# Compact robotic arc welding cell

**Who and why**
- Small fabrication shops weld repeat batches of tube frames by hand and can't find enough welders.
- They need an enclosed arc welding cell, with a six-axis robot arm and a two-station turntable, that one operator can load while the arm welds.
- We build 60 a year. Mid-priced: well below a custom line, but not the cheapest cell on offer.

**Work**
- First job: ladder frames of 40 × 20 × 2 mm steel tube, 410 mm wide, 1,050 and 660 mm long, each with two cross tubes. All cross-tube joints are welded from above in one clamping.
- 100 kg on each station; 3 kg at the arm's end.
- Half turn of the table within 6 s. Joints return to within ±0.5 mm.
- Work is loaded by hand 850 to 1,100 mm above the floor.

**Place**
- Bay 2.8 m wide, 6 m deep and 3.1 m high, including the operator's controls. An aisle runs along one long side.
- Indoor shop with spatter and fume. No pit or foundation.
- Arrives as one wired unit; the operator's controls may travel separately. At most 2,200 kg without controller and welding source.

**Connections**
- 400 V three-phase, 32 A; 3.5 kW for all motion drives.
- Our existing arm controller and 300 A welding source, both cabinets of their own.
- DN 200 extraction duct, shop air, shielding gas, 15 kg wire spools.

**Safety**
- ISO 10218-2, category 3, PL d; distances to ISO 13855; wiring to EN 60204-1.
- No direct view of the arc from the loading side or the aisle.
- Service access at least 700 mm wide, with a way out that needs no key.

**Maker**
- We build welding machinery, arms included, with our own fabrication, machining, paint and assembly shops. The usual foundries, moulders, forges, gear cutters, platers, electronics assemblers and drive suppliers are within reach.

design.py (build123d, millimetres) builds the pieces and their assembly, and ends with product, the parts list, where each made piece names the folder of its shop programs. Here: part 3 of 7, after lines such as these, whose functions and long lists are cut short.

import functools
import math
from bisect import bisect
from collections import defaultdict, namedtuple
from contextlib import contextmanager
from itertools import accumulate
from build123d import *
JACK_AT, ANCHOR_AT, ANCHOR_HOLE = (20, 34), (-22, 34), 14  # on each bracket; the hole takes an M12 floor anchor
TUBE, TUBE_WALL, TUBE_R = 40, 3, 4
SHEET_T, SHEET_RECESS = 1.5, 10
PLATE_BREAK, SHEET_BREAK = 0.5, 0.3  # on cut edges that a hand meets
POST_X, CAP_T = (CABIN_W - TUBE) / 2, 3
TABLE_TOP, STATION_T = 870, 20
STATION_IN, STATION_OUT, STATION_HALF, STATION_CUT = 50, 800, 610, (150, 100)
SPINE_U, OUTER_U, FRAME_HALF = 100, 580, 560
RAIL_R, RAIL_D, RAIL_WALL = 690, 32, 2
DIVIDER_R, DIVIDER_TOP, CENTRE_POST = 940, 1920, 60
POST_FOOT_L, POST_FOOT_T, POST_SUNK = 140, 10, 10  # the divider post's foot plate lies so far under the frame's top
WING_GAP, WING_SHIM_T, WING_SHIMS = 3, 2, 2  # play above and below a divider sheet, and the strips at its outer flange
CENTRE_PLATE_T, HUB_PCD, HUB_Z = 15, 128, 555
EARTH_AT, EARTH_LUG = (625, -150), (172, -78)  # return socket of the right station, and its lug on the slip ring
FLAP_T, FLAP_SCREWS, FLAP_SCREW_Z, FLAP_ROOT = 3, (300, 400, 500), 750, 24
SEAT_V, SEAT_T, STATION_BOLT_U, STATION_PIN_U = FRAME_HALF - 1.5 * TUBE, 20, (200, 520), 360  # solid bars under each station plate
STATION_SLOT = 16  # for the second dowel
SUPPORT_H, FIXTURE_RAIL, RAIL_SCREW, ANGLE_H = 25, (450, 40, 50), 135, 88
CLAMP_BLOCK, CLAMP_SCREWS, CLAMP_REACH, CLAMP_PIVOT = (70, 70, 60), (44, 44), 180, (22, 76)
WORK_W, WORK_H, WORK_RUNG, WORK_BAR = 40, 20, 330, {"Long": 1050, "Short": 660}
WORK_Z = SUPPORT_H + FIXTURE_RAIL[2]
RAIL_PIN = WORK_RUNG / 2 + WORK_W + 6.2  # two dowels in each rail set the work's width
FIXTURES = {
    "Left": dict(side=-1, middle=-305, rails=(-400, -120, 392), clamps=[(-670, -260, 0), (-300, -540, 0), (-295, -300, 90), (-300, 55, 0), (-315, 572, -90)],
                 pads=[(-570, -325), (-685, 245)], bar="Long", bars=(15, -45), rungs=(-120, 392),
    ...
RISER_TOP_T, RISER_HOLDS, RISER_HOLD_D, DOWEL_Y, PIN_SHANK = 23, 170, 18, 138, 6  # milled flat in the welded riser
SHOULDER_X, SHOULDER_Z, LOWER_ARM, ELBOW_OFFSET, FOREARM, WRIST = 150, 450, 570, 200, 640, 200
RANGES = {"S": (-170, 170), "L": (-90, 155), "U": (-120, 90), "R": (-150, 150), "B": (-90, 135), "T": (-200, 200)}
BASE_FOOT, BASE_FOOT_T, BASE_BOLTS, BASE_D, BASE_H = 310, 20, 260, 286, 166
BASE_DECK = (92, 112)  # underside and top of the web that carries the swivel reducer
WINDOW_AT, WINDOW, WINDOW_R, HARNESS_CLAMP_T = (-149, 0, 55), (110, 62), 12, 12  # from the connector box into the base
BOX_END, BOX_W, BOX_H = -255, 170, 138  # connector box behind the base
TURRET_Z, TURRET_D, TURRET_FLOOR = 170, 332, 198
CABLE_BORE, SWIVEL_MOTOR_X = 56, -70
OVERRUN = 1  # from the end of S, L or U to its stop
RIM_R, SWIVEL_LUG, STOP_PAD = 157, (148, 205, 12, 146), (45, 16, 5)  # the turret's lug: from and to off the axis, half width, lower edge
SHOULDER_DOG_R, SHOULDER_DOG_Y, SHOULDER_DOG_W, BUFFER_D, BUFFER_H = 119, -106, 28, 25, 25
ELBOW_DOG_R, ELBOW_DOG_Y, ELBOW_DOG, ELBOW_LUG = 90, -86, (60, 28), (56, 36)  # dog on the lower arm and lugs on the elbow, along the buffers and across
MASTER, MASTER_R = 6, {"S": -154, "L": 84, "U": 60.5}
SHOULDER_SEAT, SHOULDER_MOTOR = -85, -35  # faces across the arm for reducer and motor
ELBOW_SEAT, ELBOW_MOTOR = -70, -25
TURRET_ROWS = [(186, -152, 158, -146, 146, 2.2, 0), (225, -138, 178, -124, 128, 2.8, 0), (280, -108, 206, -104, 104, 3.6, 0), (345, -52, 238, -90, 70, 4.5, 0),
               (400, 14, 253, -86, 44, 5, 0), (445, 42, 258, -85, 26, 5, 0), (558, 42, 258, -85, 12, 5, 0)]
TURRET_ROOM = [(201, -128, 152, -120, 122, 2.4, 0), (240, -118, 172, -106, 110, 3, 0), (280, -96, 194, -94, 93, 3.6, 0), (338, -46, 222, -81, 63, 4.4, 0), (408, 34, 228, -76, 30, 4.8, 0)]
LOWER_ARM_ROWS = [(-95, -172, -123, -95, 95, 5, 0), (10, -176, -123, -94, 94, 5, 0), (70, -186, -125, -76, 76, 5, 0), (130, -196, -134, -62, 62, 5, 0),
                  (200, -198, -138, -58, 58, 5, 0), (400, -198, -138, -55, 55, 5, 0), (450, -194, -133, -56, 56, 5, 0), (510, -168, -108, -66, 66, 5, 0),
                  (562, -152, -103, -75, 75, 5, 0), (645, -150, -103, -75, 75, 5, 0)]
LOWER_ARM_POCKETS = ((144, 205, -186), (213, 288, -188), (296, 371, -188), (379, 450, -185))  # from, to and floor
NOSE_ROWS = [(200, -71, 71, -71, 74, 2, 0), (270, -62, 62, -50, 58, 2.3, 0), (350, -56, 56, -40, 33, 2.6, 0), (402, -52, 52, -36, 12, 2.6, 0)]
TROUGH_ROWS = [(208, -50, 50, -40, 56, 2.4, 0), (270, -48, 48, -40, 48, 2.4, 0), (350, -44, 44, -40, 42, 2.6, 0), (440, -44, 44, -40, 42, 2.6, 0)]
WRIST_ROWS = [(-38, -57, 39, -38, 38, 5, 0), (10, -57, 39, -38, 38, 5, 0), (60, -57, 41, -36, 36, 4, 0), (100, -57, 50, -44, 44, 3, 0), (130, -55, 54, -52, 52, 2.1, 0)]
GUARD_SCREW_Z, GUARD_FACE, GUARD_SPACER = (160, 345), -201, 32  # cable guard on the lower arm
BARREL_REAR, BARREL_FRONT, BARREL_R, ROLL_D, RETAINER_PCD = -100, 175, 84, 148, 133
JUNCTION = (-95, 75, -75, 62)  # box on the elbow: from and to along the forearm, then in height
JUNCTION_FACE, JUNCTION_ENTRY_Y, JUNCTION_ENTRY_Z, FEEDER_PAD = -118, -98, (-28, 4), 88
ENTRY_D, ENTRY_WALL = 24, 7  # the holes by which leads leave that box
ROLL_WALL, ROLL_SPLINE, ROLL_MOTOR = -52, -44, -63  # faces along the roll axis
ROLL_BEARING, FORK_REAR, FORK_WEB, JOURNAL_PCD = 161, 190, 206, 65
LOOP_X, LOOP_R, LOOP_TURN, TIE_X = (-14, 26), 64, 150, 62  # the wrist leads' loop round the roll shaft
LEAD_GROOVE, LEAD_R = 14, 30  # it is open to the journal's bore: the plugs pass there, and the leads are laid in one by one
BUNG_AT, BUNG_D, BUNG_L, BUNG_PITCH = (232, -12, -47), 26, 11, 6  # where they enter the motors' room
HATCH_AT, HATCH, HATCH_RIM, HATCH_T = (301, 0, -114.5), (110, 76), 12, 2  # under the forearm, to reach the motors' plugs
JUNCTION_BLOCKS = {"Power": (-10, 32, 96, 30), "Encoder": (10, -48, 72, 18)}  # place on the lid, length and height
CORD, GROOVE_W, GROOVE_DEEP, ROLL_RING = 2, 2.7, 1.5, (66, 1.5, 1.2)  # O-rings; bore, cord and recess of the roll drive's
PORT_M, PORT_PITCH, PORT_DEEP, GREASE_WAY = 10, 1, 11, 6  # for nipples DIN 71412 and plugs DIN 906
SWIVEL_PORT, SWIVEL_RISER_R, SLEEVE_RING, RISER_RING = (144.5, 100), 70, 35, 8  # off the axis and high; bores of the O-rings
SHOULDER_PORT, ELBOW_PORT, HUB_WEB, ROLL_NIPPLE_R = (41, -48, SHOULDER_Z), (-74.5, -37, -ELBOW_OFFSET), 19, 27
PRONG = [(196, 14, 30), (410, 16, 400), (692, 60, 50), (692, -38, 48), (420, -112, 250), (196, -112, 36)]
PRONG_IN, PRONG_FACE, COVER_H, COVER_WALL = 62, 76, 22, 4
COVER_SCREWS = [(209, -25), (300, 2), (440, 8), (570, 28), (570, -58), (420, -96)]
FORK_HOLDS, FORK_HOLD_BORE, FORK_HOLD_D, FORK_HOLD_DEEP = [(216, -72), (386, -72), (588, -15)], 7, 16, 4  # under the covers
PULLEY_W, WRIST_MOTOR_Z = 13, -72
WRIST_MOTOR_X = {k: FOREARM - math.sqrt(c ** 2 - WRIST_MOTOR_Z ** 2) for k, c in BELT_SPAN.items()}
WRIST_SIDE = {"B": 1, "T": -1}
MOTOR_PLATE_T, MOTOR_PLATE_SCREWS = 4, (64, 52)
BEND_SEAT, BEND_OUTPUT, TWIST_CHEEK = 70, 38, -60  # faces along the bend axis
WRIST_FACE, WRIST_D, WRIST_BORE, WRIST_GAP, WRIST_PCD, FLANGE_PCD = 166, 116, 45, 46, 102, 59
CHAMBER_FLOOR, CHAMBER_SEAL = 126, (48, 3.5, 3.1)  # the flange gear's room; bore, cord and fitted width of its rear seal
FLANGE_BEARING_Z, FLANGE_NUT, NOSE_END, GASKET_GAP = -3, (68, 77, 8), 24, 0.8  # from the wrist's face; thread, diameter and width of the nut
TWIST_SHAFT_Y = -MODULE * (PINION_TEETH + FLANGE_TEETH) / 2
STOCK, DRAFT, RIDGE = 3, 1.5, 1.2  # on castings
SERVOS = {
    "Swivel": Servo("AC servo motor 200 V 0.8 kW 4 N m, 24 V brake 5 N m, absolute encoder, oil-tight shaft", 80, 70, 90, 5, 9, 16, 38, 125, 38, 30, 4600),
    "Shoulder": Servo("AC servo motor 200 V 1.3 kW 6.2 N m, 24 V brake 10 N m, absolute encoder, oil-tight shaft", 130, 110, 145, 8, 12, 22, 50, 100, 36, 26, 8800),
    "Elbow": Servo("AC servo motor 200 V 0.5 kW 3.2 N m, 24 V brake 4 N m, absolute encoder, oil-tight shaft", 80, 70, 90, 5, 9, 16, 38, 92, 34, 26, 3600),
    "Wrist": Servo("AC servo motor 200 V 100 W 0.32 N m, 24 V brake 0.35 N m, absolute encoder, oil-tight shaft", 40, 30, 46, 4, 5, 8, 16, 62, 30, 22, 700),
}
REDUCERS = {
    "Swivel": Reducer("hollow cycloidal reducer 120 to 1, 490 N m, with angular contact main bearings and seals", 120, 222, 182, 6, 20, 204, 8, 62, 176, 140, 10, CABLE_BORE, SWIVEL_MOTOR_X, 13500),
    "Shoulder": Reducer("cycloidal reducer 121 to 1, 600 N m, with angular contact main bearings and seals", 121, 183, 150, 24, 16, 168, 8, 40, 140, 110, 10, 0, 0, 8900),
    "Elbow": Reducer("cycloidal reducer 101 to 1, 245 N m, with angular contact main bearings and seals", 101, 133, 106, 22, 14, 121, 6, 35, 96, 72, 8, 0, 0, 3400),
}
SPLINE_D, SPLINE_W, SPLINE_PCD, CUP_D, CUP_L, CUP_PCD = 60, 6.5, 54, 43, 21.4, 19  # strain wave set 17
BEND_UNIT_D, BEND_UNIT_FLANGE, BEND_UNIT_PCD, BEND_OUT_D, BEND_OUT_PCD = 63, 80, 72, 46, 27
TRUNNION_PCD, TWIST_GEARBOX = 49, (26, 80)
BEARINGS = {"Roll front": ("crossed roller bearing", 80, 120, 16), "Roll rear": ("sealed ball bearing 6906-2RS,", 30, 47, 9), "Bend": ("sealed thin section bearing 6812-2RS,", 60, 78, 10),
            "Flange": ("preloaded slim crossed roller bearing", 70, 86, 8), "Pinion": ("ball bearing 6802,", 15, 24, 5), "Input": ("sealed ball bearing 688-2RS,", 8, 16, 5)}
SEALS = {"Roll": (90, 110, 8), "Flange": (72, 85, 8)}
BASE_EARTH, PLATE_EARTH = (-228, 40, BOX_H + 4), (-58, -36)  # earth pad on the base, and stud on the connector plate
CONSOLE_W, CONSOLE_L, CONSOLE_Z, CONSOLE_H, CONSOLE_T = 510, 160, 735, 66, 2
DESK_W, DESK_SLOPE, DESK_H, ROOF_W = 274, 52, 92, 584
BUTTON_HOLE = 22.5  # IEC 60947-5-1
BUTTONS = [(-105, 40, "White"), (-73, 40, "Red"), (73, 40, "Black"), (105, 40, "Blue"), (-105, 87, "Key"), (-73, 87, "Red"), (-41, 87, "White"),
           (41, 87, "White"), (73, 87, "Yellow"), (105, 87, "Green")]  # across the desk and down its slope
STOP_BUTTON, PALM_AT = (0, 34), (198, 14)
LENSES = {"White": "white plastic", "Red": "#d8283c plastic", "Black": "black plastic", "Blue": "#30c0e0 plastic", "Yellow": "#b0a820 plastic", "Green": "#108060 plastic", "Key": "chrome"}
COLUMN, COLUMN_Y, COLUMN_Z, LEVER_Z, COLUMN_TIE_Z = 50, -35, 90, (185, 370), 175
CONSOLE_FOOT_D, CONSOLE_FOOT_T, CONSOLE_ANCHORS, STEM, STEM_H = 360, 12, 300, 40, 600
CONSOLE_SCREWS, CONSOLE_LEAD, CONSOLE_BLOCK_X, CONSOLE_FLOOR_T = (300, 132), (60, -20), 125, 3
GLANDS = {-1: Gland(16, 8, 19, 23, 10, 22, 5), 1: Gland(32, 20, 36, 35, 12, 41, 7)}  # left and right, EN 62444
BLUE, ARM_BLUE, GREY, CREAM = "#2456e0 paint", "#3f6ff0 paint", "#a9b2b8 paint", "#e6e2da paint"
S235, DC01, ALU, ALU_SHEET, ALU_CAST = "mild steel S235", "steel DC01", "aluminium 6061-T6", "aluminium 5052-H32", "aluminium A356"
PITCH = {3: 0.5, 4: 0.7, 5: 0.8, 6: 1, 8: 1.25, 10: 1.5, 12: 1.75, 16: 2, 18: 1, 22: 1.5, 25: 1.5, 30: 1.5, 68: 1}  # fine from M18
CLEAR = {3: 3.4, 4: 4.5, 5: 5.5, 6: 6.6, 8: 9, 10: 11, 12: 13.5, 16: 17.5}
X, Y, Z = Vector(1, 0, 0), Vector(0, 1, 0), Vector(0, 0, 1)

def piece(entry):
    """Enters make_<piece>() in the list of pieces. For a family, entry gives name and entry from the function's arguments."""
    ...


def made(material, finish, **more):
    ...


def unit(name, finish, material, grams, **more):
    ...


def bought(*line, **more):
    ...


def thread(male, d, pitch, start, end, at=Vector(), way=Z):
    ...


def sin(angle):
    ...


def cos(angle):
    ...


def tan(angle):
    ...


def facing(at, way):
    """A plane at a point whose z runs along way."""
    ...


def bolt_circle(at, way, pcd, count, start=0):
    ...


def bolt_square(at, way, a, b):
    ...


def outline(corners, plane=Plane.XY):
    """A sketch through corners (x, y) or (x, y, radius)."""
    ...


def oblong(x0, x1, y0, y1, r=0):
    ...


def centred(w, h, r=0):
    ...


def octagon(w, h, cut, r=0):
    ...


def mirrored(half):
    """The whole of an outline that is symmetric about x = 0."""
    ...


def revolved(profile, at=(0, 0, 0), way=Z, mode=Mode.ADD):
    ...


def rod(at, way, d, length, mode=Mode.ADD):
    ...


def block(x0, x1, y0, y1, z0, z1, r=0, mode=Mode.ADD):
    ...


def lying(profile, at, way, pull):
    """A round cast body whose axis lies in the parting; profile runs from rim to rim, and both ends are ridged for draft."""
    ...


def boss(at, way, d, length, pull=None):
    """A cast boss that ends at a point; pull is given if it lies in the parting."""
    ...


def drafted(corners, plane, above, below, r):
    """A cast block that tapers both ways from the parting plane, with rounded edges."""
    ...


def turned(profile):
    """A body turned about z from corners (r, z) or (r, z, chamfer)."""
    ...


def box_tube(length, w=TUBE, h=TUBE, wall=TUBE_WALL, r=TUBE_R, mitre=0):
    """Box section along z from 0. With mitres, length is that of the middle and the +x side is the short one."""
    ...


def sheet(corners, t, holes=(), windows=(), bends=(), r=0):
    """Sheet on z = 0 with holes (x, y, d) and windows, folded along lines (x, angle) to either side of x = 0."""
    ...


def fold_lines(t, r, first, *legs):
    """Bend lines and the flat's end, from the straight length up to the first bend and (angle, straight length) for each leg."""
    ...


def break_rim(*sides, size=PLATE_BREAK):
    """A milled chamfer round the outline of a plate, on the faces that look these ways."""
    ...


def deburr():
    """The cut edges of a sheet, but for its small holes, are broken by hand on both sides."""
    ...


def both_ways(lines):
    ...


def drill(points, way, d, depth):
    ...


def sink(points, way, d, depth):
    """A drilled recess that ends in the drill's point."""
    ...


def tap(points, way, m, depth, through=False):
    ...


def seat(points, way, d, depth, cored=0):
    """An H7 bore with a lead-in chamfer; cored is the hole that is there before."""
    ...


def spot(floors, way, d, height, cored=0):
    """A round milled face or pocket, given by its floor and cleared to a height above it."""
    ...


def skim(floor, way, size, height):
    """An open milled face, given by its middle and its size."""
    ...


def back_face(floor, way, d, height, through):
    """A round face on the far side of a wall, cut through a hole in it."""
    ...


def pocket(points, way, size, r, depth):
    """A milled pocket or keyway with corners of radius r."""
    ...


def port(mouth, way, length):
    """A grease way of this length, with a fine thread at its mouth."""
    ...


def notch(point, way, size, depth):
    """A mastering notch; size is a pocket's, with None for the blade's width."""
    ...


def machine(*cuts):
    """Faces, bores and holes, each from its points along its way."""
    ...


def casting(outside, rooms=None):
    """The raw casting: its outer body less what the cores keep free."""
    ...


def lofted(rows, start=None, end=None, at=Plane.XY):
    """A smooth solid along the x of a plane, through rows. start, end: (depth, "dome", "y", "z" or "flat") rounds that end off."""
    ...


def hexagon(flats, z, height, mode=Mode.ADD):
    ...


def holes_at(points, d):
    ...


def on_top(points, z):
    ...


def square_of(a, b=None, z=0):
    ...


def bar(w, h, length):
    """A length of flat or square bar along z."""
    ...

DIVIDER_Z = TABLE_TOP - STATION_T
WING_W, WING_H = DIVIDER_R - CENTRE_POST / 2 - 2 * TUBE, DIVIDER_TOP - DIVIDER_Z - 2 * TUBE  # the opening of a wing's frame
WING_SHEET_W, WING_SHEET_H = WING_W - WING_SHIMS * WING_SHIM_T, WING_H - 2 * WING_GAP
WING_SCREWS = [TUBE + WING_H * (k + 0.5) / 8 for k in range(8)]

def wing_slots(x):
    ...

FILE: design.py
@made(S235, BLUE)
def make_divider_foot():
    """Welded to both spines and the middle tie; the post is welded to it all round. The hub's screws pass through its holes."""
    with BuildPart() as foot:
        sheet(centred(2 * SPINE_U - TUBE, POST_FOOT_L, 3), POST_FOOT_T, holes_at(bolt_circle((0, 0, 0), Z, HUB_PCD, 4, 45), 28))
    return foot.part


@made(S235, BLUE)
def make_divider_post():
    with BuildPart() as tube:
        box_tube(DIVIDER_TOP - DIVIDER_Z + POST_SUNK + 12, CENTRE_POST, CENTRE_POST)
        machine(*[tap([way * CENTRE_POST / 2 + Z * (z + POST_SUNK) for z in WING_SCREWS], -way, 6, TUBE_WALL, True) for way in (Y, -Y)])
    return tube.part


@made(S235, BLUE)
def make_divider_inner_stile():
    with BuildPart() as stile:
        box_tube(DIVIDER_TOP - DIVIDER_Z - CAP_T)
        machine(drill([(0, -TUBE / 2, z) for z in WING_SCREWS], Y, 7, TUBE))
    return stile.part


@made(S235, BLUE)
def make_divider_outer_stile():
    with BuildPart() as stile:
        box_tube(DIVIDER_TOP - DIVIDER_Z - CAP_T)
        machine(tap([(0, -TUBE / 2, z) for z in WING_SCREWS], Y, 6, TUBE_WALL, True))
    return stile.part


@made(S235, BLUE)
def make_divider_rail():
    with BuildPart() as rail:
        box_tube(WING_W)
    return rail.part


@made(DC01, BLUE)
def make_divider_sheet():
    with BuildPart() as panel:
        lines, end = fold_lines(SHEET_T, SHEET_T, WING_SHEET_W / 2 - 2 * SHEET_T, (90, 28))
        sheet(centred(2 * end, WING_SHEET_H, 3), SHEET_T, windows=wing_slots(16 - end) + wing_slots(end - 16), bends=both_ways(lines))
    return panel.part


@made(DC01, BLUE)
def make_divider_shim():
    """As many go between the sheet's outer flange and the stile as the welded frame leaves room for."""
    with BuildPart() as strip:
        sheet(centred(24, WING_SHEET_H, 3), WING_SHIM_T, windows=wing_slots(0))
    return strip.part


def flap(lower_edge):
    """A rubber flap about its row of screws."""
    sheet([(270, 14), (RAIL_R - 26, 14), *lower_edge], FLAP_T, [(v, 0, 7) for v in FLAP_SCREWS])


@made("rubber CR", "black rubber")
def make_outer_flap():
    with BuildPart() as apron:
        flap([(RAIL_R - 26, -20), (RAIL_R + 20, -20), (RAIL_R + 35, -240, 5), (520, -240, 20), (340, -130, 30), (270, -20)])
    return apron.part


@made("rubber CR", "black rubber")
def make_inner_flap():
    with BuildPart() as apron:
        flap([(RAIL_R - 26, -42, 5), (270, -42, 5)])  # short, to pass over the stop
    return apron.part


@made(S235, "zinc steel")
def make_flap_strip():
    with BuildPart() as strip:
        sheet(oblong(270, RAIL_R - 26, -14, 14, 3), 4, [(v, 0, 7) for v in FLAP_SCREWS])
        deburr()
    return strip.part


# ---------------------------------------------------------------- stations and fixtures
def turned_to(u, v, angle, z=0):
    return Pos(u, v, z) * Rot(0, 0, angle)


def angle_screws(place):
    return [(place * Pos(30, y)).position for y in (-17, 17)]


def on_seats(fixture, along, z):
    return [(fixture["side"] * u, s * SEAT_V, z) for u in along for s in (-1, 1)]


def work_rests(fixture, z):
    """Under each clamp that bears on a long tube."""
    return [(u + CLAMP_REACH, v, z) for u, v, angle in fixture["clamps"] if angle == 0]


@piece(lambda station: (f"{station} station plate", {"material": ALU, "finish": "aluminium"}))
def make_station_plate(station):
    """One dowel places it. The other lies in a slot and only sets its heading, so that the plate can grow with the heat."""
    f, (cut_u, cut_v) = FIXTURES[station], STATION_CUT
    datum, heading = on_seats(f, [STATION_PIN_U], STATION_T)
    half = [(STATION_IN, STATION_HALF, 3), (STATION_OUT - cut_u, STATION_HALF, 3), (STATION_OUT, STATION_HALF - cut_v, 3)]
    with BuildPart() as plate:
        sheet([(f["side"] * u, s * v, r) for s in (1, -1) for u, v, r in half[::s]], STATION_T)
        break_rim(Z, -Z)
        machine(drill(on_seats(f, STATION_BOLT_U, STATION_T) + [(f["side"] * EARTH_AT[0], EARTH_AT[1], STATION_T)], -Z, CLEAR[12], STATION_T),
                seat(datum, -Z, 12, STATION_T + 0.5), pocket(heading, -Z, (12, STATION_SLOT), 6, STATION_T + 0.5),
                tap([(f["middle"] + s * RAIL_SCREW, v, STATION_T) for v in f["rails"] for s in (-1, 1)] + work_rests(f, STATION_T), -Z, 8, STATION_T, True),
                tap([p for u, v, _ in f["clamps"] for p in bolt_square((u, v, STATION_T), Z, *CLAMP_SCREWS)], -Z, 6, STATION_T, True),
                tap(on_top(f["pads"], STATION_T), -Z, 10, STATION_T, True),
                tap([p for at in f["angles"] for p in angle_screws(turned_to(*at, STATION_T))], -Z, 8, STATION_T, True))
    return plate.part


@made("steel C45", "bright steel")
def make_fixture_rail():
    with BuildPart() as rail:
        length, w, h = FIXTURE_RAIL
        bar(h, w, length)
        screws = lambda x: [(x, 0, length / 2 + s * RAIL_SCREW) for s in (-1, 1)]
        machine(spot(screws(h / 2 - 10), -X, 15, 10), drill(screws(h / 2 - 10), -X, CLEAR[8], h - 10), seat([(h / 2, 0, length / 2 + s * RAIL_PIN) for s in (-1, 1)], -X, 12, 18),
                *[pocket(way * w / 2 + Z * length / 2, -way, (8, length + 16), 4, 3) for way in (Y, -Y)])
    return rail.part


@made("copper", "copper")
def make_rail_support():
    with BuildPart() as support:
        bar(40, 40, SUPPORT_H)
        machine(drill((0, 0, SUPPORT_H), -Z, CLEAR[8], SUPPORT_H))
    return support.part


@made("steel C45", "bright steel")
def make_work_rest():
    with BuildPart() as rest:
        bar(WORK_W, WORK_W, WORK_Z)
        machine(spot((0, 0, WORK_Z - 10), -Z, 15, 10), drill((0, 0, WORK_Z - 10), -Z, CLEAR[8], WORK_Z - 10))
    return rest.part


@made(ALU, "aluminium")
def make_clamp_block():
    with BuildPart() as riser:
        bar(*CLAMP_BLOCK)
        machine(drill(square_of(*CLAMP_SCREWS, CLAMP_BLOCK[2]), -Z, CLEAR[6], CLAMP_BLOCK[2]))
    return riser.part


@made("copper", "copper")
def make_copper_pad():
    with BuildPart() as pad:
        turned([(5.5, 0), (32, 0, 1), (32, 12), (42, 12, 2), (42, 44, 3), (5.5, 44)])
    return pad.part


@made(S235, "zinc steel")
def make_stop_angle():
    with BuildPart() as bracket:
        lines, end = fold_lines(5, 6, 19, (90, ANGLE_H - 11))
        sheet(oblong(-end, 18, -32, 32, 4), 5, bends=[(-x, a) for x, a in lines], r=6)
        machine(drill([(0, y, 0) for y in (-17, 17)], Z, CLEAR[8], 5))
    return bracket.part


@piece(lambda kind, length: (f"{kind} work tube", unit(f"steel tube 40 x 20 x 2, {length} long, the work to be welded", "#4a4e50 steel", S235, 1.7 * length, prop=True)))
def make_work_tube(kind, length):
    with BuildPart() as tube:
        box_tube(length, WORK_H, WORK_W, 2, 3)
    return tube.part


TOGGLE = "vertical toggle clamp 3 kN, locking past centre"


@bought(TOGGLE, "blackened steel", "steel", 420)
def make_toggle_clamp_base():
    with BuildPart() as base:
        block(-32, 32, -32, 32, 0, 5, 5)
        for y in (-11, 7):
            extrude(outline([(-32, 5), (34, 5), (34, 90, 10), (4, 90, 10), (-32, 50, 10)], Plane.XZ.offset(y)), 4)
        rod((CLAMP_PIVOT[0], -14, CLAMP_PIVOT[1]), Y, 9, 28)
        for way in (Y, -Y):
            rod(way * 11 + Vector(0, 0, 32), way, 14, 3)
        machine(drill(square_of(*CLAMP_SCREWS), Z, CLEAR[6], 5))
    return base.part


@bought(TOGGLE, "blackened steel", "steel", 380)
def make_toggle_clamp_lever():
    with BuildPart() as lever:
        x, z = CLAMP_PIVOT  # handle, link and arm as one
        extrude(outline([(CLAMP_REACH + 14, z - 9), (CLAMP_REACH + 14, z + 9), (x + 8, z + 9, 6), (8, 122, 10), (8, 145), (-8, 145), (-14, 112, 10), (x - 14, z - 9, 6)], Plane.XZ), 6.9, both=True)
        low = WORK_Z + WORK_H - CLAMP_BLOCK[2]
        revolved([(0, low), (11, low), (9, low + 10), (4, low + 10), (4, z - 16), (8, z - 16), (8, z + 16), (4, z + 16), (4, z + 34), (0, z + 34)], (CLAMP_REACH, 0, 0))
        rod((x, -10, z), Y, 9.1, 20, Mode.SUBTRACT)
    return lever.part


@bought(TOGGLE, "#e01838 plastic", "PVC", 50)
def make_toggle_clamp_grip():
    with BuildPart() as grip:
        revolved([(0, 145), (10, 145), (15.5, 225, 200), (14, 255, 9), (0, 255)])
    return grip.part


# ---------------------------------------------------------------- console
CONSOLE_TOP = CONSOLE_H + DESK_H
DESK_RUN = DESK_H / tan(DESK_SLOPE)
DESK_EDGE = DESK_RUN - CONSOLE_L / 2  # where the slope meets the roof
DESK_BEND = DESK_EDGE + CONSOLE_T * tan(DESK_SLOPE / 2)
DESK_SCREWS = [(x, DESK_BEND + 14) for x in (-100, 100)]
PUSH_BUTTON = "22 mm push button or lamp 24 V with legend holder"
EMERGENCY_STOP = "22 mm emergency stop button 24 V, two channels"


@made(S235, "#8f9ba6 paint")
def make_console_foot():
    with BuildPart() as foot:
        sheet(CONSOLE_FOOT_D, CONSOLE_FOOT_T, [(0, 0, 20)] + holes_at(bolt_circle((0, 0, 0), Z, CONSOLE_ANCHORS, 4, 45), ANCHOR_HOLE))  # for four M12 floor anchors
        deburr()
    return foot.part


@made(S235, "#8f9ba6 paint")
def make_console_column():
    with BuildPart() as column:
        box_tube(CONSOLE_Z - 3 - COLUMN_Z, COLUMN, COLUMN, 4, 6)
        machine(tap([(-COLUMN / 2, 0, z - COLUMN_Z) for z in LEVER_Z], X, 8, 4, True))
    return column.part


@made(S235, "#8f9ba6 paint")
def make_console_stem():
    with BuildPart() as stem:
        box_tube(STEM_H, STEM, STEM)
    return stem.part


@made(S235, CREAM)
def make_console_floor():
    with BuildPart() as floor:
        x, y = CONSOLE_LEAD
        entries = [(side * x, y, gland.thread + 0.5) for side, gland in GLANDS.items()]
        sheet(centred(CONSOLE_W - 20, CONSOLE_L - 10, 5), CONSOLE_FLOOR_T, holes_at(square_of(*CONSOLE_SCREWS), 6) + holes_at(square_of(2 * CONSOLE_BLOCK_X, 80), CLEAR[4]) + entries)
        break_rim(Z, -Z, size=SHEET_BREAK)
    return floor.part


@piece(lambda g: (f"Cable gland M{g.thread}", unit(f"cable gland M{g.thread} x 1.5 with strain relief, for a cable of {g.cable}", "#d8dad4 plastic", "PA6", g.thread ** 2 / 30)))
def make_cable_gland(g):
    with BuildPart() as gland:
        revolved([(0, -g.stub), (g.thread / 2, -g.stub), (g.thread / 2, g.high - 8), (g.flats / 2 - 0.5, g.high - 8), (g.flats / 2 - 0.5, g.high, 4), (0, g.high)])
        hexagon(g.flats, 0, 5)
        hexagon(g.flats, 9, g.high - 15)
        Hole(g.cable / 2)
        thread(True, g.thread, 1.5, 0, -g.stub)
    return gland.part


@piece(lambda g: (f"Gland nut M{g.thread}", unit(f"lock nut M{g.thread} x 1.5", "#d8dad4 plastic", "PA6", g.thread / 6)))
def make_gland_nut(g):
    with BuildPart() as nut:
        hexagon(g.nut_flats, 0, g.nut_high)
        Hole(g.thread / 2)
        thread(False, g.thread, 1.5, 0, g.nut_high)
    return nut.part


@bought("cable tie 4.8 x 300", "#d8dad4 plastic", "PA6", 2, flexible=True)
def make_column_tie():
    """It holds the white cable to the console's column."""
    half, r, y = COLUMN / 2, GLANDS[1].cable / 2, CONSOLE_LEAD[1] - COLUMN_Y
    with BuildPart() as tie:
        with BuildSketch():
            add(outline([(-half, -half, 6), (half, -half, 6), (half + 2 * r, y - r, r), (half + 2 * r, half, r), (-half, half, 6)]))
            inside = Sketch(faces())
            offset(amount=1.2)
            add(inside, mode=Mode.SUBTRACT)
        extrude(amount=2.4, both=True)
    return tie.part


@bought("clamping lever M8", "#f07038 plastic", "zinc", 70)
def make_clamping_lever():
    with BuildPart() as lever:
        revolved([(0, 0), (4, 0), (4, 12), (9, 12), (11, 42, 3), (0, 42)])
        extrude(outline([(0, 26), (0, 41), (-78, 56, 4), (-80, 46, 4)], Plane.XZ), 6, both=True)
        thread(True, 8, PITCH[8], 0, 12)
    return lever.part

@made(DC01, CREAM)
def make_console_tray():
    with BuildPart() as tray:
        t = CONSOLE_T
        (back,), rear = fold_lines(t, t, CONSOLE_L / 2 - 2 * t, (90, CONSOLE_TOP - 3 * t))
        _, front = fold_lines(t, t, CONSOLE_L / 2 - 2 * t, (90, CONSOLE_H - 2 * t))
        sheet(oblong(-front, rear, -CONSOLE_W / 2, CONSOLE_W / 2), t, holes_at(square_of(*CONSOLE_SCREWS[::-1]), CLEAR[5]), [centred(110, CONSOLE_W - 60, 10)], both_ways([back]))
        deburr()
    return tray.part


@made(DC01, CREAM)
def make_console_end():
    with BuildPart() as end:
        y, top = CONSOLE_L / 2 - CONSOLE_T, CONSOLE_TOP - CONSOLE_T
        sheet([(-y, CONSOLE_T, 2.5), (y, CONSOLE_T, 2.5), (y, top), (y - 20, top), (y - 20, CONSOLE_H, 8), (-y, CONSOLE_H)], CONSOLE_T)
    return end.part


@made(DC01, CREAM)
def make_console_cheek():
    with BuildPart() as cheek:
        y, top = CONSOLE_L / 2, CONSOLE_TOP - CONSOLE_T
        sheet([(-y, CONSOLE_H), (y - CONSOLE_T, CONSOLE_H), (y - CONSOLE_T, top), (DESK_EDGE - CONSOLE_T / tan(DESK_SLOPE), top)], CONSOLE_T)
    return cheek.part


@made(DC01, CREAM)
def make_console_deck():
    with BuildPart() as plate:
        y = CONSOLE_L / 2 - CONSOLE_T
        sheet(oblong(DESK_W / 2 - 6, CONSOLE_W / 2 - CONSOLE_T, -y, y), CONSOLE_T, [(*PALM_AT, BUTTON_HOLE)])
    return plate.part


@made(DC01, CREAM)
def make_console_roof():
    """Its wings shroud the palm buttons."""
    with BuildPart() as roof:
        sheet(mirrored([(DESK_W / 2 + 1, DESK_BEND), (DESK_W / 2 + 1, -30), (DESK_W / 2 + 40, -70, 20), (ROOF_W / 2, -70, 12), (ROOF_W / 2, CONSOLE_L / 2, 5)]), CONSOLE_T)
        machine(tap(on_top(DESK_SCREWS, CONSOLE_T), -Z, 4, CONSOLE_T, True))
        break_rim(Z, -Z, size=SHEET_BREAK)
    return roof.part


@made(DC01, CREAM)
def make_console_desk():
    with BuildPart() as desk:
        slope = DESK_H / sin(DESK_SLOPE) - 1
        lines, end = fold_lines(CONSOLE_T, CONSOLE_T, 14, (-DESK_SLOPE, slope))
        holes = [(end - slope + down, x, BUTTON_HOLE) for x, down, *_ in BUTTONS + [STOP_BUTTON]] + [(0, x, CLEAR[4]) for x, _ in DESK_SCREWS]
        sheet(oblong(-10, end, -DESK_W / 2, DESK_W / 2, 2), CONSOLE_T, holes, bends=lines)
    return desk.part


def button_barrel():
    rod((0, 0, 0), -Z, 22, 14)
    block(-7.5, 7.5, -7.5, 7.5, -36, -14, 2)
    thread(True, 22, 1.5, 0, -14)


@bought(PUSH_BUTTON, "black plastic", "PA6", 30)
def make_push_button():
    with BuildPart() as button:
        button_barrel()
        block(-31, 15, -15, 15, 0, 2, 3)
        turned([(0, 2), (14.5, 2), (14.5, 11, 1), (0, 11)])
    return button.part


@piece(lambda colour: (f"{colour} button cap", unit(PUSH_BUTTON, LENSES[colour], "PC", 3)))
def make_button_cap(colour):
    with BuildPart() as cap:
        revolved([(0, 11), (12, 11), (12, 14, 2), (0, 14)])
        if colour == "Key":
            block(-10, 10, -1.2, 1.2, 14, 38, 1)
    return cap.part


@bought(EMERGENCY_STOP, "#f5dc30 plastic", "PA6", 45)
def make_emergency_stop():
    with BuildPart() as stop:
        button_barrel()
        rod((0, 0, 0), Z, 60, 2)
    return stop.part


@bought(EMERGENCY_STOP, "#e8384c plastic", "PA6", 15)
def make_emergency_stop_head():
    with BuildPart() as head:
        revolved([(0, 2), (14, 2), (14, 16), (20, 18), (19, 36, 7), (0, 36)])
    return head.part


@bought("22 mm mushroom push button 24 V for two-hand start", "black plastic", "PA6", 50)
def make_palm_button():
    with BuildPart() as button:
        button_barrel()
        revolved([(0, 0), (15, 0), (15, 16), (21, 18), (21, 30, 6), (0, 30)])
    return button.part


@bought("ring nut M22 x 1.5", "black plastic", "PA6", 3)
def make_button_nut():
    with BuildPart() as nut:
        turned([(11, 0), (14.5, 0), (14.5, 7, 1), (11, 7)])
        thread(False, 22, 1.5, 0, 7)
    return nut.part


# ---------------------------------------------------------------- arm: castings
def case_bolts(joint, at, way):
    """The swivel's case leaves out the two screws under its motor."""
    points = bolt_circle(at, way, REDUCERS[joint].pcd, 12, 15)
    return points[:5] + points[7:] if REDUCERS[joint].offset else points


def output_bolts(joint, at, way):
    return bolt_circle(at, way, REDUCERS[joint].out_pcd, 8, 22.5)


def motor_bolts(joint, at, way):
    return bolt_circle(at, way, SERVOS[joint].pcd, 4, 45)


def connector_screws(x):
    return bolt_square((x, 0, BOX_H / 2), X, BOX_W - 26, BOX_H - 22)


def junction_screws(y):
    x0, x1, z0, z1 = JUNCTION
    return bolt_square(((x0 + x1) / 2, y, (z0 + z1) / 2), Y, x1 - x0 - 28, z1 - z0 - 28)


def swivel_stop():
    """The outline of the base's lug: a wedge whose sides lie flat against the turret's pads."""
    inner, outer, half, _ = SWIVEL_LUG
    spare = 180 - RANGES["S"][1] - OVERRUN
    side = [(-r, (r * sin(spare) - half - STOP_PAD[2]) / cos(spare) + 0.5, 3) for r in (inner - 12, outer)]
    return side + [(x, -y, r) for x, y, r in side[::-1]]


def shoulder_stop():
    """The outline of the turret's rib about the shoulder's axis: its ends lie flat against the lower arm's buffers."""
    (low, high), tip = RANGES["L"], SHOULDER_DOG_W / 2 + BUFFER_H
    at = lambda angle, x, z, r: (SHOULDER_X + x * cos(angle) + z * sin(angle), SHOULDER_Z + z * cos(angle) - x * sin(angle), r)
    inner, outer, middle = SHOULDER_DOG_R - 20, SHOULDER_DOG_R + 15, (low + high) / 2 + 180
    return [at(high + OVERRUN, tip, inner, 3), at(high + OVERRUN, tip, outer, 3), at(middle, 0, 160, 100),
            at(low - OVERRUN, -tip, outer, 3), at(low - OVERRUN, -tip, inner, 3), at(middle, 0, 129, 90)]


def feeder_pad_screws(y):
    return bolt_square((-58, y, 0), Y, 28, 36)


def hatch_screws(z):
    return [Vector(i * (HATCH[0] + HATCH_RIM) / 2, j * (HATCH[1] + HATCH_RIM) / 2, z) for i in (-1, 0, 1) for j in (-1, 1)]


def block_screws(z):
    return [(x + s * (length / 2 - 8), y, z) for x, y, length, _ in JUNCTION_BLOCKS.values() for s in (-1, 1)]


def motor_plate_screws(axis, y):
    return bolt_square((WRIST_MOTOR_X[axis], WRIST_SIDE[axis] * y, WRIST_MOTOR_Z), Y, *MOTOR_PLATE_SCREWS)


@made("cast iron", ARM_BLUE)
def make_arm_base():
    gear, r, (under, over) = REDUCERS["Swivel"], BASE_D / 2, BASE_DECK
    floor = Plane.XY.offset(-STOCK)
    with BuildPart() as outside:
        extrude(outline(centred(BASE_FOOT, BASE_FOOT, 22), floor), BASE_FOOT_T + STOCK + 2, taper=DRAFT)
        revolved([(0, 0), (r + 9, 0), (r + 9, BASE_FOOT_T + 1), (r + 3, BASE_FOOT_T + 6, 6), (r - 1, BASE_H, 3), (0, BASE_H)])
        extrude(outline(oblong(BOX_END - 2 * STOCK, -100, -BOX_W / 2 - 4, BOX_W / 2 + 4, 8), floor), BOX_H + STOCK, taper=DRAFT)
        extrude(outline(swivel_stop(), Plane.XY.offset(BOX_H - 4)), BASE_H - BOX_H + 3, taper=DRAFT)
        boss(Vector(BASE_EARTH) + Z * STOCK, Z, 20, 10)
    with BuildPart() as rooms:  # cable room, reducer well and connector box
        revolved([(0, -10), (r - 23, -10), (r - 23, 16), (r - 6, 30, 8), (r - 7, under + 4, 8), (92, under + 4, 4), (86, under - STOCK), (CABLE_BORE / 2 + 2, under - STOCK),
                  (CABLE_BORE / 2 + 2, over + STOCK), (96, over + STOCK), (102, over - 4, 4), (r - 9, over - 4, 6), (r - 9, BASE_H + 10), (0, BASE_H + 10)])
        extrude(outline(octagon(BOX_W - 16, BOX_H - 16, 20, 6), facing((-100, 0, BOX_H / 2), -X).offset(50)), 125)
        extrude(outline(centred(*WINDOW, WINDOW_R), Plane(WINDOW_AT, Y, X).offset(-11)), 70)
        for side in (1, -1):  # ribs round the grease ways
            block(-12, 12, side * 80, side * r, under - STOCK, under + 8, mode=Mode.SUBTRACT)
    with BuildPart() as base:
        casting(outside.part, rooms.part)
        machine(skim((-50, 0, 0), Z, (440, 330), STOCK),
                spot((0, 0, under), Z, 164, STOCK + 1, CABLE_BORE),
                drill(bolt_square((0, 0, 0), Z, BASE_BOLTS, BASE_BOLTS), Z, CLEAR[16], BASE_FOOT_T + 2),
                seat([(0, s * DOWEL_Y, 0) for s in (-1, 1)], Z, 12, 14),
                spot((0, 0, over), -Z, 204, STOCK + 1, CABLE_BORE),
                seat((0, 0, over), -Z, gear.out, over - TURRET_Z + gear.high, CABLE_BORE),
                drill(output_bolts("Swivel", (0, 0, TURRET_Z - gear.high), Z), -Z, CLEAR[gear.out_screw], TURRET_Z - gear.high - under),
                spot(bolt_square((0, 0, BASE_FOOT_T), Z, BASE_BOLTS, BASE_BOLTS), -Z, 32, STOCK),
                seat((MASTER_R["S"], 0, BASE_H - 1), -Z, MASTER, 12),
                spot(BASE_EARTH, -Z, 26, STOCK + 1), tap(BASE_EARTH, -Z, 6, 12, True),
                *[pocket((BOX_END - 11, 0, z), way, (22, BOX_W + 40), 10, BOX_H / 2 + 0.5) for z, way in ((0, Z), (BOX_H, -Z))],
                drill(bolt_circle((0, 0, over - 4), Z, 224, 4, 45), -Z, CLEAR[6], over - under - 8),  # drains
                tap(connector_screws(BOX_END), X, 5, 12))
        (mouth, z), face = SWIVEL_PORT, TURRET_Z - gear.high
        machine(drill([(0, s * SWIVEL_RISER_R, face) for s in (-1, 1)], -Z, GREASE_WAY, face - z - 0.5), *[port(way * mouth + Z * z, -way, mouth - SWIVEL_RISER_R + 4) for way in (Y, -Y)])
    return base.part


@made(ALU_CAST, ARM_BLUE)
def make_turret():
    swivel, shoulder, upright = REDUCERS["Swivel"], REDUCERS["Shoulder"], Plane((0, 0, 0), Z, Y)
    axis = lambda y: (SHOULDER_X, y, SHOULDER_Z)
    with BuildPart() as outside:
        add(lying([(TURRET_D / 2, TURRET_Z + 3), (TURRET_D / 2, TURRET_Z + 20), (TURRET_D / 2 - 6, TURRET_Z + 25)], (0, 0, 0), Z, Y))
        for way in (Y, -Y):
            split(bisect_by=Plane(way * (TURRET_D / 2 - 8), z_dir=-way))  # flats to lie on the mill's table
        add(lying([(BASE_D / 2, TURRET_Z - 2), (BASE_D / 2, TURRET_Z + 10)], (0, 0, 0), Z, Y))
        add(lofted(TURRET_ROWS, end=(108, "z"), at=upright))
        boss(axis(SHOULDER_SEAT - STOCK), -Y, 196, 40)
        inner, outer, half, low = SWIVEL_LUG  # stop lug and stop rib
        add(drafted([(inner, low, 3), (outer, low, 3), (outer, TURRET_Z + 20, 10), (inner + 20, TURRET_Z + 62, 3), (inner, TURRET_Z + 62, 3)], Plane.XZ, half, half, 0))
        crest = BUFFER_D / 2 - SHOULDER_DOG_Y
        extrude(outline(shoulder_stop(), Plane.XZ.offset(crest)), crest, Y, taper=-RIDGE)
        x, y, z = SHOULDER_PORT  # the grease nipple's pad
        extrude(outline(oblong(x - 1, x + 14, z - 12, z + 12, 4), Plane.XZ), 11 - y, -Y, taper=DRAFT)
    with BuildPart() as rooms:
        add(lofted(TURRET_ROOM, at=upright))
        revolved([(0, -100), (96, -100), (96, -46), (104, -38), (104, 100), (0, 100)], axis(0), Y, Mode.SUBTRACT)
        add(drafted([(-185, TURRET_FLOOR + 1, 3), (25, TURRET_FLOOR + 1, 3), (25, 330, 10), (-14, 372, 10), (-14, 410, 5), (-185, 410, 5)], Plane.XZ, 58, 58, 0))
        boss((0, 0, TURRET_Z - 35), -Z, CABLE_BORE - 2, 75, Y)
        boss((0, -135, 280), -Y, 70, 75)
        revolved([(0, -112), (70.5, -112), (72, -62, 2), (52, -62), (52, SHOULDER_MOTOR + STOCK), (95, SHOULDER_MOTOR + STOCK, 5), (91, 125), (0, 125)], axis(0), Y)
    with BuildPart() as turret:
        casting(outside.part, rooms.part)
        machine(spot((0, 0, TURRET_Z), Z, BASE_D + 4, STOCK + 3, CABLE_BORE),
                seat((0, 0, TURRET_Z), Z, swivel.pilot, swivel.sunk + 1, CABLE_BORE),
                seat((SWIVEL_MOTOR_X, 0, TURRET_Z), Z, SERVOS["Swivel"].pilot, TURRET_FLOOR + STOCK - TURRET_Z),
                tap(case_bolts("Swivel", (0, 0, TURRET_Z), Z), Z, swivel.screw, 18),
                tap(motor_bolts("Swivel", (SWIVEL_MOTOR_X, 0, TURRET_Z), Z), Z, 5, TURRET_FLOOR + STOCK - TURRET_Z, True),
                seat((MASTER_R["S"], 0, TURRET_Z - 1), Z, MASTER, 32),
                back_face((SWIVEL_MOTOR_X, 0, TURRET_FLOOR), Z, 108, STOCK + 1, SERVOS["Swivel"].pilot),
                spot(axis(SHOULDER_SEAT), Y, 204, STOCK + 5, 140),
                seat(axis(SHOULDER_SEAT), Y, shoulder.pilot, shoulder.sunk + 2, 100),
                seat(axis(SHOULDER_SEAT + shoulder.sunk + 2), Y, SERVOS["Shoulder"].pilot, 28, 100),
                tap(case_bolts("Shoulder", axis(SHOULDER_SEAT), Y), Y, shoulder.screw, 18),
                seat((SHOULDER_X + MASTER_R["L"], SHOULDER_SEAT, SHOULDER_Z), Y, MASTER, 12),
                spot(axis(SHOULDER_MOTOR), -Y, 170, STOCK + 1, 104),
                tap(motor_bolts("Shoulder", axis(SHOULDER_MOTOR), Y), -Y, 8, 16),
                port(SHOULDER_PORT, X, 56))
        rim = [(RIM_R * cos(a), RIM_R * sin(a), TURRET_Z) for a in (-135, -65, 65, 135)]  # holes to screw it to the mill's table
        machine(drill(rim, Z, CLEAR[6], 40))
    return turret.part


HUBS = (("Shoulder", 0, SHOULDER_SEAT - REDUCERS["Shoulder"].high), ("Elbow", LOWER_ARM, ELBOW_SEAT - REDUCERS["Elbow"].high))


def elbow_buffer_seat(way):
    return way * ELBOW_DOG[0] / 2 + Vector(0, ELBOW_DOG_Y, LOWER_ARM - ELBOW_DOG_R)


def elbow_lug(end):
    """The outline of the lug whose face meets a buffer squarely past this end of U's range, 0 or 1."""
    side, outer, face = 2 * end - 1, ELBOW_DOG_R + ELBOW_DOG[1] / 2, ELBOW_DOG[0] / 2 + BUFFER_H
    angle = RANGES["U"][end] + side * OVERRUN
    corners = oblong(side * face, side * (face + ELBOW_LUG[0]), -outer, ELBOW_LUG[1] - outer, 3)
    return [(u * cos(angle) - v * sin(angle), u * sin(angle) + v * cos(angle) - ELBOW_OFFSET, r) for u, v, r in corners]


@made(ALU_CAST, ARM_BLUE)
def make_lower_arm():
    with BuildPart() as outside:
        add(lofted(LOWER_ARM_ROWS, start=(95, "y"), end=(75, "y"), at=Plane((0, 0, 0), Z, -X)))
        for joint, z, y in HUBS:
            boss((0, y + 4 + STOCK, z), Y, REDUCERS[joint].out + 20, 20, X)
        w, y = SHOULDER_DOG_W / 2, SHOULDER_DOG_Y  # the dog that carries both buffers
        add(drafted(oblong(-150, y + w, SHOULDER_DOG_R - w, SHOULDER_DOG_R + w + 4, 5), Plane.YZ, w, w, 0))
        w, h, z = ELBOW_DOG[0] / 2, ELBOW_DOG[1] / 2, LOWER_ARM - ELBOW_DOG_R  # the dog for the elbow's buffers
        add(drafted(oblong(-150, ELBOW_DOG_Y + h, z - h, z + h, 5), Plane.YZ, w, w, 0))
        for z in GUARD_SCREW_Z:
            boss((0, GUARD_FACE - STOCK, z), -Y, 26, 12, X)
    with BuildPart() as rooms:  # pockets between the ribs of the inner side, and the hubs' dishes
        for z0, z1, floor in LOWER_ARM_POCKETS:
            a, b = 40, (z1 - z0) / 2
            c = b - a * tan(DRAFT)
            extrude(outline([(a, c, 6), (0, b), (-a, c, 6), (-a, -c, 6), (0, -b), (a, -c, 6)], facing((0, floor, z0 + b), Y)), 90)
        for side in (1, -1):
            split(bisect_by=Plane((0, -105, 0), z_dir=(side * tan(DRAFT), -1, 0)))
        for joint, z, y in HUBS:
            r = REDUCERS[joint].out_pcd / 2 + 13
            add(lying([(r - 3, 0), (r, 3), (r + 2, 60)], (0, y - HUB_WEB, z), -Y, X))
    with BuildPart() as arm:
        casting(outside.part, rooms.part)
        for (joint, z, y), axis in zip(HUBS, "LU"):
            gear = REDUCERS[joint]
            machine(spot((0, y + 4, z), -Y, gear.out + 26, STOCK + 4),
                    seat((0, y + 4, z), -Y, gear.out, 4),
                    seat((MASTER_R[axis], y + 4, z), -Y, MASTER, 54),
                    drill(output_bolts(joint, (0, y, z), Y), -Y, CLEAR[gear.out_screw], 20),
                    spot(output_bolts(joint, (0, y - 16, z), Y), Y, gear.out_screw + 9, STOCK + 1),
                    port((0, y - HUB_WEB, z), Y, HUB_WEB + 1))
        machine(drill([(0, -185, z) for z in (185, 400)], -Y, CLEAR[6], 15))  # holes behind the cable guard to screw it to the mill's table
        machine(tap((SHOULDER_DOG_W / 2, SHOULDER_DOG_Y, SHOULDER_DOG_R), -X, 8, SHOULDER_DOG_W, True),
                *[tap(elbow_buffer_seat(way), -way, 8, 14) for way in (X, -X)],
                spot([(0, GUARD_FACE, z) for z in GUARD_SCREW_Z], Y, 30, STOCK + 1),
                tap([(0, GUARD_FACE, z) for z in GUARD_SCREW_Z], Y, 6, 17, True))
    return arm.part


@made(ALU_CAST, ARM_BLUE)
def make_elbow_housing():
    """About the roll axis x; the elbow's axis lies ELBOW_OFFSET below."""
    gear, (x0, x1, z0, z1) = REDUCERS["Elbow"], JUNCTION
    axis = lambda y: (0, y, -ELBOW_OFFSET)
    rear, front, (pilot, _, recess), (_, seal_d, seal_w) = BARREL_REAR - STOCK, BARREL_FRONT + STOCK, ROLL_RING, SEALS["Roll"]
    with BuildPart() as outside:
        add(lying([(BARREL_R - 2, rear), (BARREL_R + 1, 34), (BARREL_R - 1, 38), (ROLL_D / 2, 148), (ROLL_D / 2, front)], (0, 0, 0), X, Y))
        add(drafted([(-90, -50), (-90, -108, 14), (-75, -128, 30), (-75, -275, 72), (75, -275, 72), (75, -128, 30), (108, -104, 14), (108, -50)], Plane.XZ, -ELBOW_SEAT - 2, 14, 5))
        boss(axis(ELBOW_SEAT - STOCK), -Y, 140, 12)
        add(drafted(oblong(x0, x1, z0, z1, 14), Plane.XZ, -JUNCTION_FACE + STOCK, 2, 0))
        add(drafted(oblong(-90, -20, -28, 28, 10), Plane.XZ, 2, FEEDER_PAD + STOCK, 0))
        crest = BUFFER_D / 2 - ELBOW_DOG_Y
        for end, deep in enumerate((crest + ELBOW_SEAT + 6, crest)):  # stop lugs: the rear one stands on the neck, the front one runs down to the parting
            extrude(outline(elbow_lug(end), Plane.XZ.offset(crest)), deep, Y, taper=-RIDGE)
    with BuildPart() as box:
        extrude(outline(octagon(x1 - x0 - 16, z1 - z0 - 16, 20, 5), facing(((x0 + x1) / 2, -40, (z0 + z1) / 2), -Y)), 105, taper=RIDGE)
        rod((x0, 0, 0), X, 2 * BARREL_R, x1 - x0, Mode.SUBTRACT)
    with BuildPart() as rooms:
        extrude(outline(oblong(-64, 64, 90, 160, 12), facing((0, -58, 0), Y)), 96, taper=RIDGE)
        revolved([(0, -60), (69, -60), (72, 40), (0, 40)], axis(0), Y, Mode.SUBTRACT)
        add(lying([(68, rear - 25), (68, -84), (75, -78, 4), (75, -36, 5), (48, -36, 4), (48, ROLL_WALL - STOCK), (20, ROLL_WALL - STOCK), (20, -8), (33, -8, 3),
                   (35, -27, 4), (77, -27, 6), (77, 34), (67, 146, 6), (51, 149), (51, front + 25)], (0, 0, 0), X, Y))
        extrude(outline(oblong(44, 126, -38, 38, 18), facing((0, 40, 0), Y)), 65, taper=DRAFT)
        revolved([(0, -95), (49, -95), (50.5, -49, 2), (32, -49), (32, ELBOW_MOTOR + STOCK), (63, ELBOW_MOTOR + STOCK, 4), (61, 40), (0, 40)], axis(0), Y)
        add(box.part)
    with BuildPart() as housing:
        casting(outside.part, rooms.part)
        machine(spot(axis(ELBOW_SEAT), Y, 146, STOCK + 4, 96),
                seat(axis(ELBOW_SEAT), Y, gear.pilot, gear.sunk + 2, 60),
                seat(axis(ELBOW_SEAT + gear.sunk + 2), Y, SERVOS["Elbow"].pilot, 25, 60),
                tap(case_bolts("Elbow", axis(ELBOW_SEAT), Y), Y, gear.screw, 14),
                skim(((x0 + x1) / 2, JUNCTION_FACE, (z0 + z1) / 2), Y, (x1 - x0, z1 - z0), STOCK),
                tap(junction_screws(JUNCTION_FACE), Y, 5, 10),
                seat((MASTER_R["U"], ELBOW_SEAT, -ELBOW_OFFSET), Y, MASTER, 12),
                drill([(x, -BARREL_R - 1, 0) for x in (-60, LOOP_X[0])], Y, ENTRY_D, 15),
                spot(axis(ELBOW_MOTOR), -Y, 112, STOCK + 1, 64),
                tap(motor_bolts("Elbow", axis(ELBOW_MOTOR), Y), -Y, 5, 13),
                port(ELBOW_PORT, X, 42),
                skim((-55, FEEDER_PAD, 0), -Y, (72, 58), STOCK),
                tap(feeder_pad_screws(FEEDER_PAD), -Y, 6, 16, True),
                spot((BARREL_REAR, 0, 0), X, 2 * BARREL_R + 2, STOCK + 2, 130),
                spot((ROLL_WALL, 0, 0), X, 100, STOCK + 1, 40),
                spot((ROLL_WALL + recess, 0, 0), X, pilot + 4, recess, 40),
                seat((ROLL_WALL + recess, 0, 0), X, pilot, 4 - recess, 40),
                seat((ROLL_WALL + 4, 0, 0), X, SPLINE_D, ROLL_SPLINE - ROLL_WALL - 4, 40),
                seat((ROLL_SPLINE, 0, 0), X, 47, 37, 40),
                tap(bolt_circle((ROLL_SPLINE, 0, 0), X, SPLINE_PCD, 12), X, 3, 7),
                tap(bolt_circle((ROLL_WALL, 0, 0), X, 80, 4, 45), X, 5, 11),
                tap(bolt_circle((BARREL_REAR, 0, 0), X, 151, 4, 45), X, 4, 10),
                drill([(x0, JUNCTION_ENTRY_Y, z) for z in JUNCTION_ENTRY_Z], X, ENTRY_D, 14),
                spot((BARREL_FRONT, 0, 0), -X, ROLL_D + 6, STOCK + 2, 100),
                seat((BARREL_FRONT, 0, 0), -X, 120, BARREL_FRONT - ROLL_BEARING, 100),
                spot((146, 0, 0), -X, 108, ROLL_BEARING - 146, 100),
                seat((ROLL_BEARING, 0, 0), -X, seal_d, seal_w + 0.3, 108),
                tap(bolt_circle((BARREL_FRONT, 0, 0), X, RETAINER_PCD, 8, 22.5), -X, 5, 12))
        machine(drill(bolt_circle((ROLL_WALL - STOCK, 0, 0), X, 84, 4), X, CLEAR[6], 32))  # holes to screw it to the mill's table, which the motor's flange shuts
    return housing.part


@made(ALU_CAST, ARM_BLUE)
def make_forearm_fork():
    bend = lambda y: (FOREARM, y, 0)
    with BuildPart() as outside:
        add(drafted(prong_outline(2), Plane.XZ, PRONG_FACE + STOCK, PRONG_FACE + STOCK, 0))
        add(lying([(75, FORK_REAR - STOCK), (75, FORK_WEB - 2), (73, FORK_WEB)], (0, 0, 0), X, Y))
        add(lofted(NOSE_ROWS))
        (x, _, z), (a, b) = HATCH_AT, [side / 2 + HATCH_RIM + 4 for side in HATCH]  # the hatch's pad
        add(drafted(oblong(x - a, x + a, z - STOCK - 0.5, z + 8, 3), Plane.XZ, b, b, 0))
    with BuildPart() as gap:
        block(405, 720, -PRONG_IN, PRONG_IN, -130, 75, 24)
        revolved([(0, 44), (41, 44, 3), (44, PRONG_IN + 1), (0, PRONG_IN + 1)], bend(0), Y, Mode.SUBTRACT)
    with BuildPart() as rooms:  # the cable's trough, and the motors' room below it
        add(gap.part)
        add(lofted(TROUGH_ROWS))
        block(275, 450, -45, 45, -2, 70, 40)
        for side in (1, -1):
            split(bisect_by=Plane((0, 0, 69), z_dir=(0, side * tan(DRAFT), -1)))
        add(lying([(25, FORK_REAR - 30), (25, FORK_WEB + 10)], (0, 0, 0), X, Y))
        extrude(outline(oblong(208, 396, -105, -47, 10), Plane.XZ), PRONG_IN + 2, both=True)
        for axis, x in WRIST_MOTOR_X.items():
            extrude(outline(centred(52, 52, 6), facing((x, 55 * WRIST_SIDE[axis], WRIST_MOTOR_Z - 2), Y * WRIST_SIDE[axis])), 45, taper=DRAFT)
        rod(Vector(BUNG_AT) - Z * 5, Z, BUNG_D, BUNG_L + 10)
    with BuildPart() as fork:
        casting(outside.part, rooms.part)
        for axis, side in WRIST_SIDE.items():
            machine(skim((444, side * PRONG_FACE, -28), -Y * side, (510, 180), STOCK),
                    tap([(x, side * PRONG_FACE, z) for x, z in COVER_SCREWS], -Y * side, 4, 9),
                    tap(motor_plate_screws(axis, PRONG_FACE), -Y * side, 4, 8))
            holds = [(x, side * (PRONG_FACE + STOCK), z) for x, z in FORK_HOLDS]  # sunk holes to screw it to the mill's table
            machine(drill(holds, -Y * side, FORK_HOLD_BORE, 20), sink(holds, -Y * side, FORK_HOLD_D, STOCK + FORK_HOLD_DEEP))
        machine(spot(bend(BEND_SEAT), -Y, BEND_UNIT_FLANGE + 1, PRONG_FACE - BEND_SEAT),
                seat(bend(BEND_SEAT), -Y, BEND_UNIT_D, 27),
                tap(bolt_circle(bend(BEND_SEAT), Y, BEND_UNIT_PCD, 8, 22.5), -Y, 3, 8),
                seat(bend(-PRONG_FACE), Y, 78, 10),
                spot(bend(1 - PRONG_IN), Y, 73, 5),
                spot((FORK_REAR, 0, 0), X, 156, STOCK + 3, 48),
                seat((FORK_REAR, 0, 0), X, 80, 5, 48),
                drill(bolt_circle((FORK_REAR + 5, 0, 0), X, JOURNAL_PCD, 8, 22.5), X, CLEAR[6], 14),
                spot((FORK_WEB + 3, -LEAD_R, 0), X, LEAD_GROOVE, 14),
                notch((FORK_REAR, 0, ROLL_D / 2 + 3), X, (None, 14), 8),
                notch((PRONG[2][0] + 5, -PRONG_FACE, 0), Y, (14, None), 12),
                back_face((FORK_WEB, 0, 0), X, 78, STOCK + 1, 50))
        machine(skim(HATCH_AT, Z, (2 * a + 2, 2 * b + 2), STOCK + 1), pocket(HATCH_AT, Z, HATCH, 10, 10.5), tap([p + HATCH_AT for p in hatch_screws(0)], Z, 4, 9.5, True))
    return fork.part


def prong_outline(grow):
    """The corners of a prong's side, moved outward."""
    corners = []
    for before, (x, z, r), after in zip(PRONG[-1:] + PRONG, PRONG, PRONG[1:] + PRONG[:1]):
        a, b = (Vector(x - other[0], z - other[1]).normalized() for other in (before, after))
        step = (a + b) * (grow / a.cross(b).Z)
        corners.append((x + step.X, z + step.Y, r + grow * math.copysign(1, a.cross(b).Z)))
    return corners


def prong_cover(side):
    """A belt cover with its rim on z = 0; side 1 is the left one."""
    flip = lambda corners: [(c[0], -side * c[1], *c[2:]) for c in corners]
    screws = lambda z: [(x, y, z) for x, y in flip(COVER_SCREWS)]
    with BuildPart() as hollow:
        extrude(outline(flip(prong_outline(-COVER_WALL - 0.5)), Plane.XY.offset(-STOCK)), COVER_H + STOCK - COVER_WALL, taper=DRAFT)
        fillet(hollow.faces().sort_by(Axis.Z)[-1].edges(), 5)
        for at in screws(-STOCK):
            rod(at, Z, 20, COVER_H, Mode.SUBTRACT)
    with BuildPart() as shell:
        extrude(outline(flip(PRONG), Plane.XY.offset(-STOCK)), COVER_H + STOCK, taper=DRAFT)
        fillet(shell.faces().sort_by(Axis.Z)[-1].edges(), 9)
    casting(shell.part, hollow.part)
    machine(skim((444, side * 28, 0), Z, (510, 180), STOCK), drill(screws(0), Z, CLEAR[4], COVER_H), spot(screws(13), -Z, 8, COVER_H - 13))


@made(ALU_CAST, ARM_BLUE)
def make_left_prong_cover():
    with BuildPart() as cover:
        prong_cover(1)
    return cover.part


@made(ALU_CAST, ARM_BLUE)
def make_right_prong_cover():
    with BuildPart() as cover:
        prong_cover(-1)
    return cover.part

@made(ALU_CAST, ARM_BLUE)
def make_wrist_housing():
    """The bend axis is y, and the flange lies along x."""
    shaft = lambda x: (x, TWIST_SHAFT_Y, 0)
    with BuildPart() as outside:
        add(lofted(WRIST_ROWS, start=(38, "y")))
        add(lying([(36, 104), (WRIST_D / 2, 120, 6), (WRIST_D / 2, WRIST_FACE + STOCK)], (0, 0, 0), X, Z))
        boss((0, TWIST_CHEEK - STOCK, 0), -Y, 66, 24, Z)
        boss((0, BEND_OUTPUT + 3 + STOCK, 0), Y, 62, 20, Z)
    with BuildPart() as rooms:  # the torch cable's way
        add(drafted(oblong(-60, 102, -WRIST_GAP / 2, WRIST_GAP / 2, 20), Plane.XY, 62, 62, 0))
        add(lying([(WRIST_BORE / 2 - STOCK, 70), (WRIST_BORE / 2 - STOCK, WRIST_FACE + 30)], (0, 0, 0), X, Z))
    with BuildPart() as wrist:
        casting(outside.part, rooms.part)
        machine(spot((WRIST_FACE, 0, 0), -X, WRIST_D + 6, STOCK + 3, 38),
                seat((WRIST_FACE, 0, 0), -X, BEARINGS["Flange"][2], -FLANGE_BEARING_Z, 38),
                spot((CHAMBER_FLOOR, 0, 0), -X, 80, WRIST_FACE + FLANGE_BEARING_Z - CHAMBER_FLOOR, 38),
                spot((84, 0, 0), -X, WRIST_BORE, CHAMBER_FLOOR - 84, 38),
                spot(shaft(CHAMBER_FLOOR), -X, 26, WRIST_FACE - CHAMBER_FLOOR),
                drill(shaft(CHAMBER_FLOOR), -X, 22, CHAMBER_FLOOR - 10),
                seat(shaft(CHAMBER_FLOOR), -X, 24, CHAMBER_FLOOR - TWIST_GEARBOX[0], 22),
                notch((72, -58, 0), Y, (16, None), 3),
                tap(bolt_circle((WRIST_FACE, 0, 0), X, WRIST_PCD, 6, 30), -X, 5, 12),
                spot((0, TWIST_CHEEK, 0), Y, 72, STOCK + 2),
                seat((0, TWIST_CHEEK, 0), Y, 40, 38),
                tap(bolt_circle((0, TWIST_CHEEK, 0), Y, TRUNNION_PCD, 4, 45), Y, 4, 9),
                tap((55, -58, 0), Y, 5, 8, True),
                spot((0, BEND_OUTPUT + 3, 0), -Y, 68, STOCK + 2),
                seat((0, BEND_OUTPUT + 3, 0), -Y, BEND_OUT_D, 3),
                drill(bolt_circle((0, BEND_OUTPUT, 0), Y, BEND_OUT_PCD, 6), -Y, CLEAR[5], 16),
                spot((0, 29, 0), Y, 38, 7))
    return wrist.part


# ---------------------------------------------------------------- arm: bought drives, bearings and seals
def servo_part(part, share, finish):
    return piece(lambda joint: (f"{joint} {part}", unit(SERVOS[joint].name, finish, "steel", SERVOS[joint].grams * share)))


def reducer_part(part, share):
    return piece(lambda joint: (f"{joint} reducer {part}", unit(REDUCERS[joint].name, ARM_BLUE if part == "case" else "bright steel", "steel", REDUCERS[joint].grams * share)))


def servo_sockets(joint):
    """The faces of a servo's sockets: for power and brake, and for the encoder."""
    m = SERVOS[joint]
    return Vector(0.6 * m.frame, 0, 0.175 * m.frame - m.stator), Vector(0.55 * m.frame, 0, -m.stator - m.brake - 10)
